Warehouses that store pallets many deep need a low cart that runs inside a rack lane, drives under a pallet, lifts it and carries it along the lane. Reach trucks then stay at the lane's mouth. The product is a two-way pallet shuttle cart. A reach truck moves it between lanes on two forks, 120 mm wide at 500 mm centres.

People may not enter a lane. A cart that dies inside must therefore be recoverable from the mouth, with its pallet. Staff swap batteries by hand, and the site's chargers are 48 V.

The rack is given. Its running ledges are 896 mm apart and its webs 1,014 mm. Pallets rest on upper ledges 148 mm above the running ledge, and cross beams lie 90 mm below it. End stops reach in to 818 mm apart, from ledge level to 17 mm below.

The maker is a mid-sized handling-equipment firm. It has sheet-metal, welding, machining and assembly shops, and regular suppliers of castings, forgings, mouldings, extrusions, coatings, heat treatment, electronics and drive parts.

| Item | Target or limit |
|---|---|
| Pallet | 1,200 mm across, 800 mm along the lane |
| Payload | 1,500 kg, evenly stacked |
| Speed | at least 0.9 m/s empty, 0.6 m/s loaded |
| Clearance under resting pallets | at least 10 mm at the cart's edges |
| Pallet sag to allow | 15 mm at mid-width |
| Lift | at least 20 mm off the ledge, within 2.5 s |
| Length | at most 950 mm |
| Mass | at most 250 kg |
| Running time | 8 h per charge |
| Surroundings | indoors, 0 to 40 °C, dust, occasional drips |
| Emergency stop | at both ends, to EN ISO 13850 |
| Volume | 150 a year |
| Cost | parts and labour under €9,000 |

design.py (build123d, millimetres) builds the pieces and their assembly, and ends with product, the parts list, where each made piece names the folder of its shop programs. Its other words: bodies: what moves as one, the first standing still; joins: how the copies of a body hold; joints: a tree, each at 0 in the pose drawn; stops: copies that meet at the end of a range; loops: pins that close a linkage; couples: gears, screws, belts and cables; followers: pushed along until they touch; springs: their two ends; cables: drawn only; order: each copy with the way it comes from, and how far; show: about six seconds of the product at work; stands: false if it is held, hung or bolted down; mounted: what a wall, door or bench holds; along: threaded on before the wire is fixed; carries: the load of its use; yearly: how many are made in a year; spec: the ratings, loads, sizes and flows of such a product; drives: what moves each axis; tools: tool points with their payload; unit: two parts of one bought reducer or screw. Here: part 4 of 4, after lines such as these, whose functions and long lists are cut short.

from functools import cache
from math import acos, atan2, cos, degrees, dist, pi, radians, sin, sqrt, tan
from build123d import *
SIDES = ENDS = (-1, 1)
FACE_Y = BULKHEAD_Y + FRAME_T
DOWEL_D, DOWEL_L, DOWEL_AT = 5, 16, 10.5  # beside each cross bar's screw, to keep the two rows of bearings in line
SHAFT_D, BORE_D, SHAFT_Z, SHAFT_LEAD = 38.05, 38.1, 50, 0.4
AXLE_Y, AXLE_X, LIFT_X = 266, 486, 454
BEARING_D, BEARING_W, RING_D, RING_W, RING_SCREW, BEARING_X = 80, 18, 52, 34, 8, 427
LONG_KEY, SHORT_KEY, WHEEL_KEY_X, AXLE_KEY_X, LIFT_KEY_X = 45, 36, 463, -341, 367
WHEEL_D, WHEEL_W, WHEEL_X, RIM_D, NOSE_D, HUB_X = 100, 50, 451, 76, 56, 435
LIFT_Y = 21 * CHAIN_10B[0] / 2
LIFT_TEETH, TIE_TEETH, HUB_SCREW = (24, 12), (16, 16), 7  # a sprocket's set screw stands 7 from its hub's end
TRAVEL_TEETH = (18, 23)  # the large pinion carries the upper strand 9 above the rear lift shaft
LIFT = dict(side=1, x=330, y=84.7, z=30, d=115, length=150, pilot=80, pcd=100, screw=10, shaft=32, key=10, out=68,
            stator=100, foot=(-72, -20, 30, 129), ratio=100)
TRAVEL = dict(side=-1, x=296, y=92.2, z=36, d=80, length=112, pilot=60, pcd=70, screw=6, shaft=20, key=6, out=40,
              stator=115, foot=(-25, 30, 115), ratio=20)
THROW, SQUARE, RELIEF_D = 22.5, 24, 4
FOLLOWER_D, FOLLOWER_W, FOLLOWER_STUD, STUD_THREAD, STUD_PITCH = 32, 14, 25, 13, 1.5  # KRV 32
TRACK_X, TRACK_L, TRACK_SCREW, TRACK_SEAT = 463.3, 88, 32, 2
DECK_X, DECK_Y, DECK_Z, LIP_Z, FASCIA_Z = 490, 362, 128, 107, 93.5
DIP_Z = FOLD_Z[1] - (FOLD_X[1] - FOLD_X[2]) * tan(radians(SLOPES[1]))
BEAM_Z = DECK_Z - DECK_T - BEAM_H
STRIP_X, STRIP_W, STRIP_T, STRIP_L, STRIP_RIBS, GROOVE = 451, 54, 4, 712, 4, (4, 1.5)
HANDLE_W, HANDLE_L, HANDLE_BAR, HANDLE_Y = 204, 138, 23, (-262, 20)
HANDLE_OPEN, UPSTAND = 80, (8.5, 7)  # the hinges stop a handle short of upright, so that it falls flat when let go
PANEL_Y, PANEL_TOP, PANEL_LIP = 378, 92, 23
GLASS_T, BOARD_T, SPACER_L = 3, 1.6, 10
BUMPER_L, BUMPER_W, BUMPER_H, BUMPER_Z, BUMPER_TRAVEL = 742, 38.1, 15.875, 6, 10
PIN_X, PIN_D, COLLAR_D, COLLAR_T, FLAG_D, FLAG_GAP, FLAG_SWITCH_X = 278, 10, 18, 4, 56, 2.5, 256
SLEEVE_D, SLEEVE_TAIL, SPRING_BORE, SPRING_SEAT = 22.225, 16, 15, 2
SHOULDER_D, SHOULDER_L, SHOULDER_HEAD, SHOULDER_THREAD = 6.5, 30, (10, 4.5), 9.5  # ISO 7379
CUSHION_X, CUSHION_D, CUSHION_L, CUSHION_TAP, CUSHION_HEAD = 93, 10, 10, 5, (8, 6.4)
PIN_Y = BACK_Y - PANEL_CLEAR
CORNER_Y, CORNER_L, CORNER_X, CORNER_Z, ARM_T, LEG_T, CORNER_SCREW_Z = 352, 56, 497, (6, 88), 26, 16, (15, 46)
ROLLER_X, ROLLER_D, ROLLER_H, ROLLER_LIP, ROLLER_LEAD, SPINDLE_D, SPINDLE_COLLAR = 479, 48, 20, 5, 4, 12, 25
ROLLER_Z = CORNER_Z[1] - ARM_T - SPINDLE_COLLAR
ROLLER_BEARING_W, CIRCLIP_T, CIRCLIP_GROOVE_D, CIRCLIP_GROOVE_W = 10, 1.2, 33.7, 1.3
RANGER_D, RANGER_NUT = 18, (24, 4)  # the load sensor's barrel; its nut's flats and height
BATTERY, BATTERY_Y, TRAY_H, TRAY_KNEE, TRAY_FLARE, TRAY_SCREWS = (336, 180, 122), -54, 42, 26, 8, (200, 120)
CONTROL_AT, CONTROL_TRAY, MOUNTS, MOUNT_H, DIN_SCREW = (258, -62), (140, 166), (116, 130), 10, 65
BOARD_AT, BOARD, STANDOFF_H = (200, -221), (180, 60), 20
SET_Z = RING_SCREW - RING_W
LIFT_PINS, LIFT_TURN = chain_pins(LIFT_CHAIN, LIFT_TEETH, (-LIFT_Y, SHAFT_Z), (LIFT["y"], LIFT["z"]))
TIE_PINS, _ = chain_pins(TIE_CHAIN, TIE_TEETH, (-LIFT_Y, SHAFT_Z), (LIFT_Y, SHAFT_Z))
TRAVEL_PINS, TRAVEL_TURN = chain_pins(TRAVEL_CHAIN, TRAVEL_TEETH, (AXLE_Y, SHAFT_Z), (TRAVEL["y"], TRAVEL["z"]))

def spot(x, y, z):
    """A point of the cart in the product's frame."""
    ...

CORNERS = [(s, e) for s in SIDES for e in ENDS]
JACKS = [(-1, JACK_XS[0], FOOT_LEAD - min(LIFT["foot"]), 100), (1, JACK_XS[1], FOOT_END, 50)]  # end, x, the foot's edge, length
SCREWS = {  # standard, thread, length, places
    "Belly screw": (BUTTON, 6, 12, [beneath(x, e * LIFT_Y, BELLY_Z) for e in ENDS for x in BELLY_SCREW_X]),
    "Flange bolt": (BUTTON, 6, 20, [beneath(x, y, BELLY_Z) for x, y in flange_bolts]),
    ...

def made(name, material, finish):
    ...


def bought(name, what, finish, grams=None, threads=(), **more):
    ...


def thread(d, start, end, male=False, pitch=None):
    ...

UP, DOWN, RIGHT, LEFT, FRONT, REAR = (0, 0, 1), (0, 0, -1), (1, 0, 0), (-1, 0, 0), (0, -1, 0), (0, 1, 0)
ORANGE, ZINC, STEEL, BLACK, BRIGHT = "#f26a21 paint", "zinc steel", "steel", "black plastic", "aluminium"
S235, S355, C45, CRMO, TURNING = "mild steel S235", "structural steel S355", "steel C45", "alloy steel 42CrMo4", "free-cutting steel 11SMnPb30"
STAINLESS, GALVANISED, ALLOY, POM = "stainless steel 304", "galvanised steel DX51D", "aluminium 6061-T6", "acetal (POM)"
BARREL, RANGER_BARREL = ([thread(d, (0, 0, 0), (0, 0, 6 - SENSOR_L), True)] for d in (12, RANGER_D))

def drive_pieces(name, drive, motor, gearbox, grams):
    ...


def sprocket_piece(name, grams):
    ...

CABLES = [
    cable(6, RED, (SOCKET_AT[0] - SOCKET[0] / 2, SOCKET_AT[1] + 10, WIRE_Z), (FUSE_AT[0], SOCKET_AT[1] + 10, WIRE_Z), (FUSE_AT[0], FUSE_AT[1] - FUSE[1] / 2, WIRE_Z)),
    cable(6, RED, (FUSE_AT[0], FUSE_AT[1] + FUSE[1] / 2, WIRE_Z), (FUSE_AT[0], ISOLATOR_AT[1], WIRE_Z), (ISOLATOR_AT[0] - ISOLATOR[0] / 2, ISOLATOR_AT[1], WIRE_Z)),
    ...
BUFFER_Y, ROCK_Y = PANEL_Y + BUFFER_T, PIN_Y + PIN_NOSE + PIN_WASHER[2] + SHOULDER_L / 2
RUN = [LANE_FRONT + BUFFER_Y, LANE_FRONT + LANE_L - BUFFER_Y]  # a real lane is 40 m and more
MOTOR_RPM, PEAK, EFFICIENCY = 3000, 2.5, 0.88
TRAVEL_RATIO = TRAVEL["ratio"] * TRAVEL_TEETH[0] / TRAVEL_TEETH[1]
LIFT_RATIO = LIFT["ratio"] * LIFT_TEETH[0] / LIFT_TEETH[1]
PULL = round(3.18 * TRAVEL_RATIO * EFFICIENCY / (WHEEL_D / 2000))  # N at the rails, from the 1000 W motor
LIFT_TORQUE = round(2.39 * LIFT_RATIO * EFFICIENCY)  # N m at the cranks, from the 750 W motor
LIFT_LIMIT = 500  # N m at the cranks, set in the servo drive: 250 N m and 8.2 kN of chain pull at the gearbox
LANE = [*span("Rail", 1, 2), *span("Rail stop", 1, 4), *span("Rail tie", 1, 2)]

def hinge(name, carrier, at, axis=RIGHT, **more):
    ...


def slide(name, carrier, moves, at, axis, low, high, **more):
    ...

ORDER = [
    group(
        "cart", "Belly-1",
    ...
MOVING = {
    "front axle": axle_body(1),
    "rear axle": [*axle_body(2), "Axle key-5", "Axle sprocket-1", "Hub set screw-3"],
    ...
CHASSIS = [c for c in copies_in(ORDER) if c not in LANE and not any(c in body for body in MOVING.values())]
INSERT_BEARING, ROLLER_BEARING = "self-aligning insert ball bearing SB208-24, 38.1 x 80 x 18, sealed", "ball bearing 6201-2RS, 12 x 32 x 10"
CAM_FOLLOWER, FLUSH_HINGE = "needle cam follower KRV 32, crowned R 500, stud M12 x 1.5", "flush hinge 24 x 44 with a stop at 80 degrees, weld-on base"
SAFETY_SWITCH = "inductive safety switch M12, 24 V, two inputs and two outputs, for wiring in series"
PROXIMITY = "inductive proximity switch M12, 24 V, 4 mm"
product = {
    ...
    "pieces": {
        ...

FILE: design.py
        **made("Crank", CRMO, "blackened steel"), **made("Lift cam", S235, ZINC), **made("Switch bracket", GALVANISED, ZINC),
        **made("Guide block", S235, ZINC), **made("Guide bush", "phosphor bronze", "bronze"), **made("Guide pin", CRMO, STEEL),
        **made("Track", C45, "blackened steel"), **made("Lift beam", S355, ZINC), **made("Deck wing", S235, ORANGE),
        **made("Deck rib", S235, ORANGE), **made("Grip strip", "aluminium 6063-T6", BRIGHT), **made("Hatch", S235, ORANGE),
        **made("Hatch rib", S235, ORANGE), **made("Hatch gusset", S235, ORANGE), **made("Hatch lug", S235, ORANGE),
        **made("Handle", "aluminium 5052-H32", BRIGHT),
        **made("Front panel", STAINLESS, "stainless steel"), **made("Rear panel", STAINLESS, "stainless steel"),
        **made("Display window", "acrylic", "#2a2224 clear plastic"), **made("Sensor window", "acrylic", "#140c0e plastic"),
        **made("Display board", "FR4", "black"), **made("Distribution board", "FR4", "green"), **made("Buffer", "TPU", "#d9a514 plastic"),
        **made("Bumper bar", ALLOY, ORANGE), **made("Bumper pin", TURNING, ZINC), **made("Bumper spring", "spring steel", STEEL),
        **made("Bumper flag", GALVANISED, ZINC), **made("Sensor bracket", GALVANISED, ZINC), **made("Battery tray", GALVANISED, ZINC),
        **made("Control tray", GALVANISED, ZINC), **made("Cable bridge", GALVANISED, ZINC), **made("Chain shoe", "phosphor bronze", "bronze"),
        **made("Bumper guide", "brass C360", "brass"), **made("Board cover", GALVANISED, ZINC), **made("Panel shim", STAINLESS, "stainless steel"),
        **bought("Rail", "rack rail 148 high, 2 m of it", ZINC, 12300, material=GALVANISED),
        **bought("Rail stop", "rack rail end stop", "#e8741c paint", 1400, material=S235),
        **bought("Rail tie", "rack cross beam, box section 60 x 50 x 2, with rail stools", "#e8741c paint", 4000, material=S235),
        **bought("Tyre", "heavy-duty press-on tyre 100 x 50, crowned, bore 76 H7, at least 875 kg: hot-cast polyurethane, 60 Shore D or harder, bonded to a steel band",
                 "#d9cfa8 plastic", 410, material="polyurethane"),
        **drive_pieces("Travel", TRAVEL, "brushless servo motor 48 V 1000 W 3000 rpm, with holding brake and absolute multi-turn encoder",
                       "planetary gearbox 20:1, size 80, 120 N m (190 peak), output bearings for 3.5 kN of chain pull", (1900, 700, 2100, 800)),
        **drive_pieces("Lift", LIFT, "brushless servo motor 48 V 750 W 3000 rpm, with holding brake and absolute multi-turn encoder",
                       "planetary gearbox 100:1, size 120, 260 N m, shaft 32 in taper roller bearings for 9 kN of chain pull", (5800, 2400, 1700, 650)),
        **sprocket_piece("Lift sprocket", 2450), **sprocket_piece("Lift pinion", 540), **sprocket_piece("Tie sprocket", 520),
        **sprocket_piece("Axle sprocket", 430), **sprocket_piece("Travel pinion", 510),
        **bought("Locking bush", "keyless locking bush 38.1 x 50, self-centring clamp, 8 screws M6, 750 N m", STEEL, 500, material=C45),
        **bought("Lift chain", f"roller chain 10B-3, {len(LIFT_PINS)} links", STEEL, 2300),
        **bought("Tie chain", f"roller chain 10B-2, {len(TIE_PINS)} links", STEEL, 1700),
        **bought("Travel chain", f"roller chain 08B-1, {len(TRAVEL_PINS)} links", STEEL, 410),
        **bought("Bearing outer ring", INSERT_BEARING, STEEL, 320),
        **bought("Bearing inner ring", INSERT_BEARING, STEEL, 250, [thread(RING_SCREW, (0, RING_D / 2, SET_Z), (0, BORE_D / 2, SET_Z))]),
        **bought("Roller bearing outer ring", ROLLER_BEARING, STEEL, 25), **bought("Roller bearing inner ring", ROLLER_BEARING, STEEL, 12),
        **bought("Roller circlip", f"internal circlip DIN 472, 32 x {CIRCLIP_T}", "blackened steel", 2, material="spring steel", flexible=True),
        **bought("Cam roller stud", CAM_FOLLOWER, STEEL, 60,
                 [thread(12, (0, 0, STUD_THREAD - FOLLOWER_STUD), (0, 0, -FOLLOWER_STUD), True, STUD_PITCH)]),
        **bought("Cam roller", CAM_FOLLOWER, STEEL, 40),
        **bought("Axle key", f"parallel key DIN 6885 A 10x8x{SHORT_KEY}", STEEL, 21, material=C45),
        **bought("Lift key", f"parallel key DIN 6885 A 10x8x{LONG_KEY}", STEEL, 27, material=C45),
        **bought("Hinge base", FLUSH_HINGE, "blackened steel", 10, material=S235), **bought("Hinge leaf", FLUSH_HINGE, "blackened steel", 9, material=S235),
        **bought("Stop button", "emergency stop mushroom head 50, twist release, M22", "#b01c22 plastic", 45, [thread(22, (0, 0, 0), (0, 0, -14), True, 1.5)]),
        **bought("Stop contacts", "emergency stop contact block 2 NC, 24 V 3 A", BLACK, 40, [thread(22, (0, 0, 0), (0, 0, -14), False, 1.5)]),
        **bought("Pallet sensor", "diffuse photoelectric sensor M12, 24 V, 0.3 m", "nickel", 25, BARREL),
        **bought("Load sensor", "time-of-flight distance sensor M18, infrared, 24 V, 0.05 to 2 m, 4 to 20 mA", "nickel", 45, RANGER_BARREL),
        **bought("Load sensor nut", "sensor lock nut M18 x 1, 24 across flats", "nickel", 8, [thread(RANGER_D, (0, 0, 0), (0, 0, RANGER_NUT[1]))]),
        **bought("Deck switch", PROXIMITY, "nickel", 25, BARREL),
        **bought("Hatch sensor", SAFETY_SWITCH, "nickel", 30, BARREL),
        **bought("Rail sensor", "diffuse photoelectric sensor M12, 24 V, 0.1 m", "nickel", 25, BARREL),
        **bought("Bumper switch", SAFETY_SWITCH, "nickel", 30, BARREL),
        **bought("Lift switch", PROXIMITY, "nickel", 25, BARREL),
        **bought("Laser", "laser distance sensor 24 V, 0.03 to 10 m", BLACK, 90),
        **bought("Junction box", "sensor junction box, M8 sockets on both sides, series links for safety switches, 24 V 2 A", BLACK, 120),
        **bought("Battery", "LiFePO4 battery pack 48 V 30 Ah, with protection board and thermistors", "#30363d paint", 13000),
        **bought("Battery socket", "blind-mate battery connector, 2 poles, 120 A", "grey plastic", 110),
        **bought("Main fuse", "slow fuse 63 A 80 V DC in a covered holder", BLACK, 80),
        **bought("Main switch", "battery isolator switch 48 V 150 A, with a 3 A fused tap", "red plastic", 260),
        **bought("Contactor", "DC contactor 48 V 100 A, coil 24 V, with mirror contact", "grey plastic", 300),
        **bought("Precharge resistor", "aluminium-housed resistor 100 ohm 25 W", BRIGHT, 15),
        **bought("Antenna", "flush-mount antenna 433 MHz, 50 ohm, with coaxial lead", BLACK, 90),
        **bought("Rescue socket", "flush socket with a sprung cap, 4 poles, 24 V 5 A, with lead", BLACK, 70),
        **bought("Servo drive", "servo drive 48 V 30 A, 75 A peak, CANopen, safe torque off, 24 V logic supply, brake relay, "
                 "dynamic brake chosen by a link", "#2b4a6f paint", 380),
        **bought("Converter", "DC/DC converter 48 V to 24 V 100 W, DIN rail", "light grey plastic", 260),
        **bought("Safety relay", "configurable safety relay 24 V, four two-channel inputs, muting, instant and delayed outputs, DIN rail", "yellow plastic", 150),
        **bought("PLC", "compact PLC 24 V, 12 in, 4 analogue in, 10 out, CAN, tilt sensor, DIN rail", "dark grey plastic", 300),
        **bought("Radio receiver", "radio receiver 433 MHz 24 V, DIN rail", "light grey plastic", 110),
        **bought("DIN rail", "DIN rail TS 35 x 7.5", ZINC, 55),
        **bought("Rubber mount", "rubber bobbin mount 15 x 10, M4 male and female", "black rubber", 6,
                 [thread(4, (0, 0, 0), (0, 0, -4), True), thread(4, (0, 0, MOUNT_H), (0, 0, MOUNT_H - 6))]),
        **bought("Standoff", "hex standoff M3 x 20, male and female", "brass", 4,
                 [thread(3, (0, 0, 0), (0, 0, -4), True), thread(3, (0, 0, STANDOFF_H), (0, 0, STANDOFF_H - 6))]),
        **bought("Display spacer", "hex spacer M3 x 10, tapped through", "brass", 2, [thread(3, (0, 0, 0), (0, 0, SPACER_L))]),
        **bought("Cable clip", "nylon P-clip 8", "white plastic", 1),
        **bought("Small cable clip", "nylon P-clip 3", "white plastic", 1),
        **bought("Tie mount", "cable tie mount with M5 insert", "white plastic", 3, [thread(5, (0, 0, 0), (0, 0, -9))]),
        **bought("Bumper screw", "shoulder screw ISO 7379, 6.5 x 30, M5", ZINC, 11, [thread(5, (0, 0, 0), (0, 0, -SHOULDER_THREAD), True)]),
        **bought("Bumper washer", "thick washer DIN 7349, 5.3 x 15 x 2", ZINC, 2),
        **bought("Bumper cushion", "rubber buffer 10 x 10, M4 female", "black rubber", 2, [thread(4, (0, 0, 0), (0, 0, -CUSHION_TAP))]),
        "Frame dowel": {"bought": f"ISO2338 {DOWEL_D}x{DOWEL_L}"},
        **bought("Spindle washer", "large washer ISO 7093, 6.4 x 18 x 1.6", ZINC, 3),
        **bought("Pin collar", "large washer ISO 7093, 8.4 x 24 x 2", ZINC, 6),
        "Foot washer": {"bought": "ISO7089 M8"}, "Laser washer": {"bought": "ISO7089 M4"}, "Foot nut": {"bought": "ISO7040 M8"},
        "Frame nut": {"bought": "ISO7040 M8"}, "Buffer nut": {"bought": "ISO7040 M5"}, "Sensor nut": {"bought": "ISO4035 M12x1"},
        "Flange nut": {"bought": "ISO7040 M6"}, "Rail nut": {"bought": "ISO10511 M4"}, "Jack nut": {"bought": "ISO4032 M8"},
        "Shoe washer": {"bought": "ISO7089 M8"}, "Switch washer": {"bought": "ISO7089 M4"},
        "Lift jack screw": {"bought": f"ISO4017 M8x{JACKS[0][3]}"}, "Travel jack screw": {"bought": f"ISO4017 M8x{JACKS[1][3]}"},
        **{name: {"bought": f"{standard} M{d}x{length}", "finish": ZINC} for name, (standard, d, length, _) in SCREWS.items()},
    },
    "bodies": {"lane": LANE, "chassis": CHASSIS, **MOVING},
    "joins": [
        *([f"Bearing outer ring-{n}", f"Bearing housing-{n}", "press"] for n in range(1, 9)),
        *([f"Frame dowel-{n}", f"Cross bar-{2 - n % 2}", "press"] for n in range(1, 5)),
        *([f"{a}-{n}", f"{b}-{n}", how] for n in range(1, 5) for a, b, how in (
            ("Tyre", "Wheel hub", "press"), ("Guide bush", "Guide block", "press"), ("Roller bearing outer ring", "Guide roller", "press"),
            ("Roller circlip", "Guide roller", "snap"))),
        *([f"Bumper guide-{n}", f"Bulkhead-{(n + 1) // 2}", "press"] for n in range(1, 5)),
        *([f"Fork pad-{k}", "Belly-1", "glue"] for k in (1, 2)),
        ["Sensor window-1", "Front panel-1", "glue"], ["Sensor window-2", "Rear panel-1", "glue"],
        # stitched fillet welds, all from below
        *([f"Deck rib-{j}", f"Deck wing-{k}", "weld"] for j in (1, 2) for k in (1, 2)),
        *([c, "Hatch-1", "weld"] for c in MOVING["hatch"][1:]),
        *([f"Crank-{n}", f"Lift shaft-{2 - n % 2}", "clamp"] for n in range(1, 5)),
        *([f"Locking bush-{k}", f"{name}-{k}", "clamp"] for k in (1, 2) for name in ("Lift shaft", "Tie sprocket")),
        *([f"{name}-1", "DIN rail-1", "snap"] for name in ("Converter", "Safety relay", "PLC", "Radio receiver")),
    ],
    "joints": [
        slide("travel", "lane", "chassis", (0, 0, SHAFT_Z), REAR, *RUN, lifts_off=True),
        hinge("front axle", "chassis", (0, -AXLE_Y, SHAFT_Z)), hinge("rear axle", "chassis", (0, AXLE_Y, SHAFT_Z)),
        hinge("travel output", "chassis", (-TRAVEL["x"], TRAVEL["y"], TRAVEL["z"])),
        hinge("travel rotor", "chassis", (TRAVEL["length"] - TRAVEL["x"], TRAVEL["y"], TRAVEL["z"])),
        hinge("lift", "chassis", (0, -LIFT_Y, SHAFT_Z), range=[0, 180]), hinge("rear lift shaft", "chassis", (0, LIFT_Y, SHAFT_Z)),
        hinge("lift output", "chassis", (LIFT["x"], LIFT["y"], LIFT["z"])),
        hinge("lift rotor", "chassis", (LIFT["x"] - LIFT["length"], LIFT["y"], LIFT["z"])),
        *(hinge(f"cam roller {n}", "lift" if e < 0 else "rear lift shaft", (s * TRACK_X, e * LIFT_Y, SHAFT_Z - THROW))
          for n, (s, e) in enumerate(CORNERS, 1)),
        *(hinge(f"guide roller {n}", "chassis", (s * ROLLER_X, e * CORNER_Y, ROLLER_Z), UP) for n, (s, e) in enumerate(CORNERS, 1)),
        slide("deck", "chassis", "deck", (0, 0, BEAM_Z), UP, 0, 2 * THROW),
        slide("hatch", "deck", "hatch", (0, 0, DIP_Z), UP, 0, 200, loose=True),
        slide("battery", "chassis", "battery", (0, BATTERY_Y, 0), UP, 0, 180, loose=True, after={"hatch": 200}),
        *(hinge(f"handle {k}", "hatch", (0, y, DIP_Z), range=[0, HANDLE_OPEN], holds_by="hand") for k, y in enumerate(HANDLE_Y, 1)),
        *(slide(f"bumper pin {n}", "chassis", f"bumper pin {n}", (s * PIN_X, e * PANEL_Y, BUMPER_Z), (0, -e, 0), 0, BUMPER_TRAVEL)
          for n, (e, s) in enumerate(CORNERS, 1)),
        *(hinge(f"bumper {k}", f"bumper pin {2 * k - 1}", (-PIN_X, e * ROCK_Y, BUMPER_Z), UP) for k, e in enumerate(ENDS, 1)),
    ],
    "stops": [
        {"joint": "travel", "at": RUN[0], "between": ["Buffer-1", "Rail stop-1"]},
        {"joint": "travel", "at": RUN[1], "between": ["Buffer-3", "Rail stop-3"]},
        *({"joint": f"handle {k}", "at": at, "between": [f"Handle-{k}", copy]} for k in (1, 2)
          for at, copy in ((0, "Hatch-1"), (HANDLE_OPEN, f"Hinge base-{2 * k}"))),
        *({"joint": f"bumper pin {n}", "at": at, "between": [f"{name}-{n}", f"Bumper guide-{n}"]}
          for n in range(1, 5) for at, name in ((0, "Bumper flag"), (BUMPER_TRAVEL, "Bumper pin"))),
    ],
    "loops": [{"between": [f"bumper {k}", f"bumper pin {2 * k}"], "type": "slot", "at": spot(PIN_X, e * ROCK_Y, BUMPER_Z),
               "axis": list(UP), "along": list(RIGHT)} for k, e in enumerate(ENDS, 1)],
    "followers": [{"joint": "deck", "between": ["Track-1", "Cam roller-1"], "toward": -1}],
    "couples": [  # the force runs the other way, from each rotor through its gearbox and chain to the rear axle or the cranks
        {"follows": "rear axle", "drive": "travel", "between": ["Tyre-2", "Rail-1"], "friction": True},
        {"follows": "front axle", "drive": "travel", "between": ["Tyre-1", "Rail-1"], "friction": True},
        {"follows": "travel output", "drive": "rear axle", "between": ["Travel pinion-1", "Axle sprocket-1"], "belt": "Travel chain-1",
         "ratio": TRAVEL_TEETH[0] / TRAVEL_TEETH[1]},
        {"follows": "travel rotor", "drive": "travel output", "ratio": TRAVEL["ratio"], "unit": True,
         "between": ["Travel gearbox input-1", "Travel gearbox output-1"]},
        {"follows": "rear lift shaft", "drive": "lift", "between": ["Tie sprocket-2", "Tie sprocket-1"], "belt": "Tie chain-1", "ratio": 1},
        {"follows": "lift output", "drive": "lift", "between": ["Lift pinion-1", "Lift sprocket-1"], "belt": "Lift chain-1",
         "ratio": LIFT_TEETH[0] / LIFT_TEETH[1]},
        {"follows": "lift rotor", "drive": "lift output", "ratio": LIFT["ratio"], "unit": True,
         "between": ["Lift gearbox input-1", "Lift gearbox output-1"]},
    ],
    "springs": [{"copy": f"Bumper spring-{n}", "from": ["chassis", spot(s * PIN_X, e * (FACE_Y + SPRING_SEAT), BUMPER_Z)],
                 "to": [f"bumper pin {n}", spot(s * PIN_X, e * (PIN_Y - COLLAR_T), BUMPER_Z)]}
                for n, (e, s) in enumerate(CORNERS, 1)],
    "drives": [
        {"joint": "travel", "by": ["Travel motor-1", "Travel rotor-1"], "rated": PULL, "peak": PEAK * PULL, "brake": True,
         "speed": round(MOTOR_RPM / 60 / TRAVEL_RATIO * pi * WHEEL_D)},  # empty; the PLC holds it to 700 under a pallet
        {"joint": "lift", "by": ["Lift motor-1", "Lift rotor-1"], "rated": LIFT_TORQUE, "peak": LIFT_LIMIT, "brake": True,
         "speed": 6 * MOTOR_RPM / LIFT_RATIO},
    ],
    "tools": [{"on": "Grip strip-1", "at": spot(0, 0, DECK_Z + STRIP_T), "payload_kg": 1500}],
    "carries": [{"on": ["Grip strip-1", "Grip strip-2"], "newtons": 14715}],
    "cables": CABLES,
    "order": ORDER,
    "show": [{"light": True, "seconds": 0.3}, {"move": {"travel": 650}, "seconds": 1.2}, {"move": {"lift": 180}, "seconds": 2}, {"move": {"travel": -400}, "seconds": 1.7},
             {"move": {"lift": 0}, "seconds": 2}, {"move": {"travel": 0}, "seconds": 0.8}],
    "stands": False,
    "mounted": LANE,  # the rack holds them; their bolts and its uprights are left out
    "spec": {"grams": 240000, "volts": 48, "run_hours": 8},
}
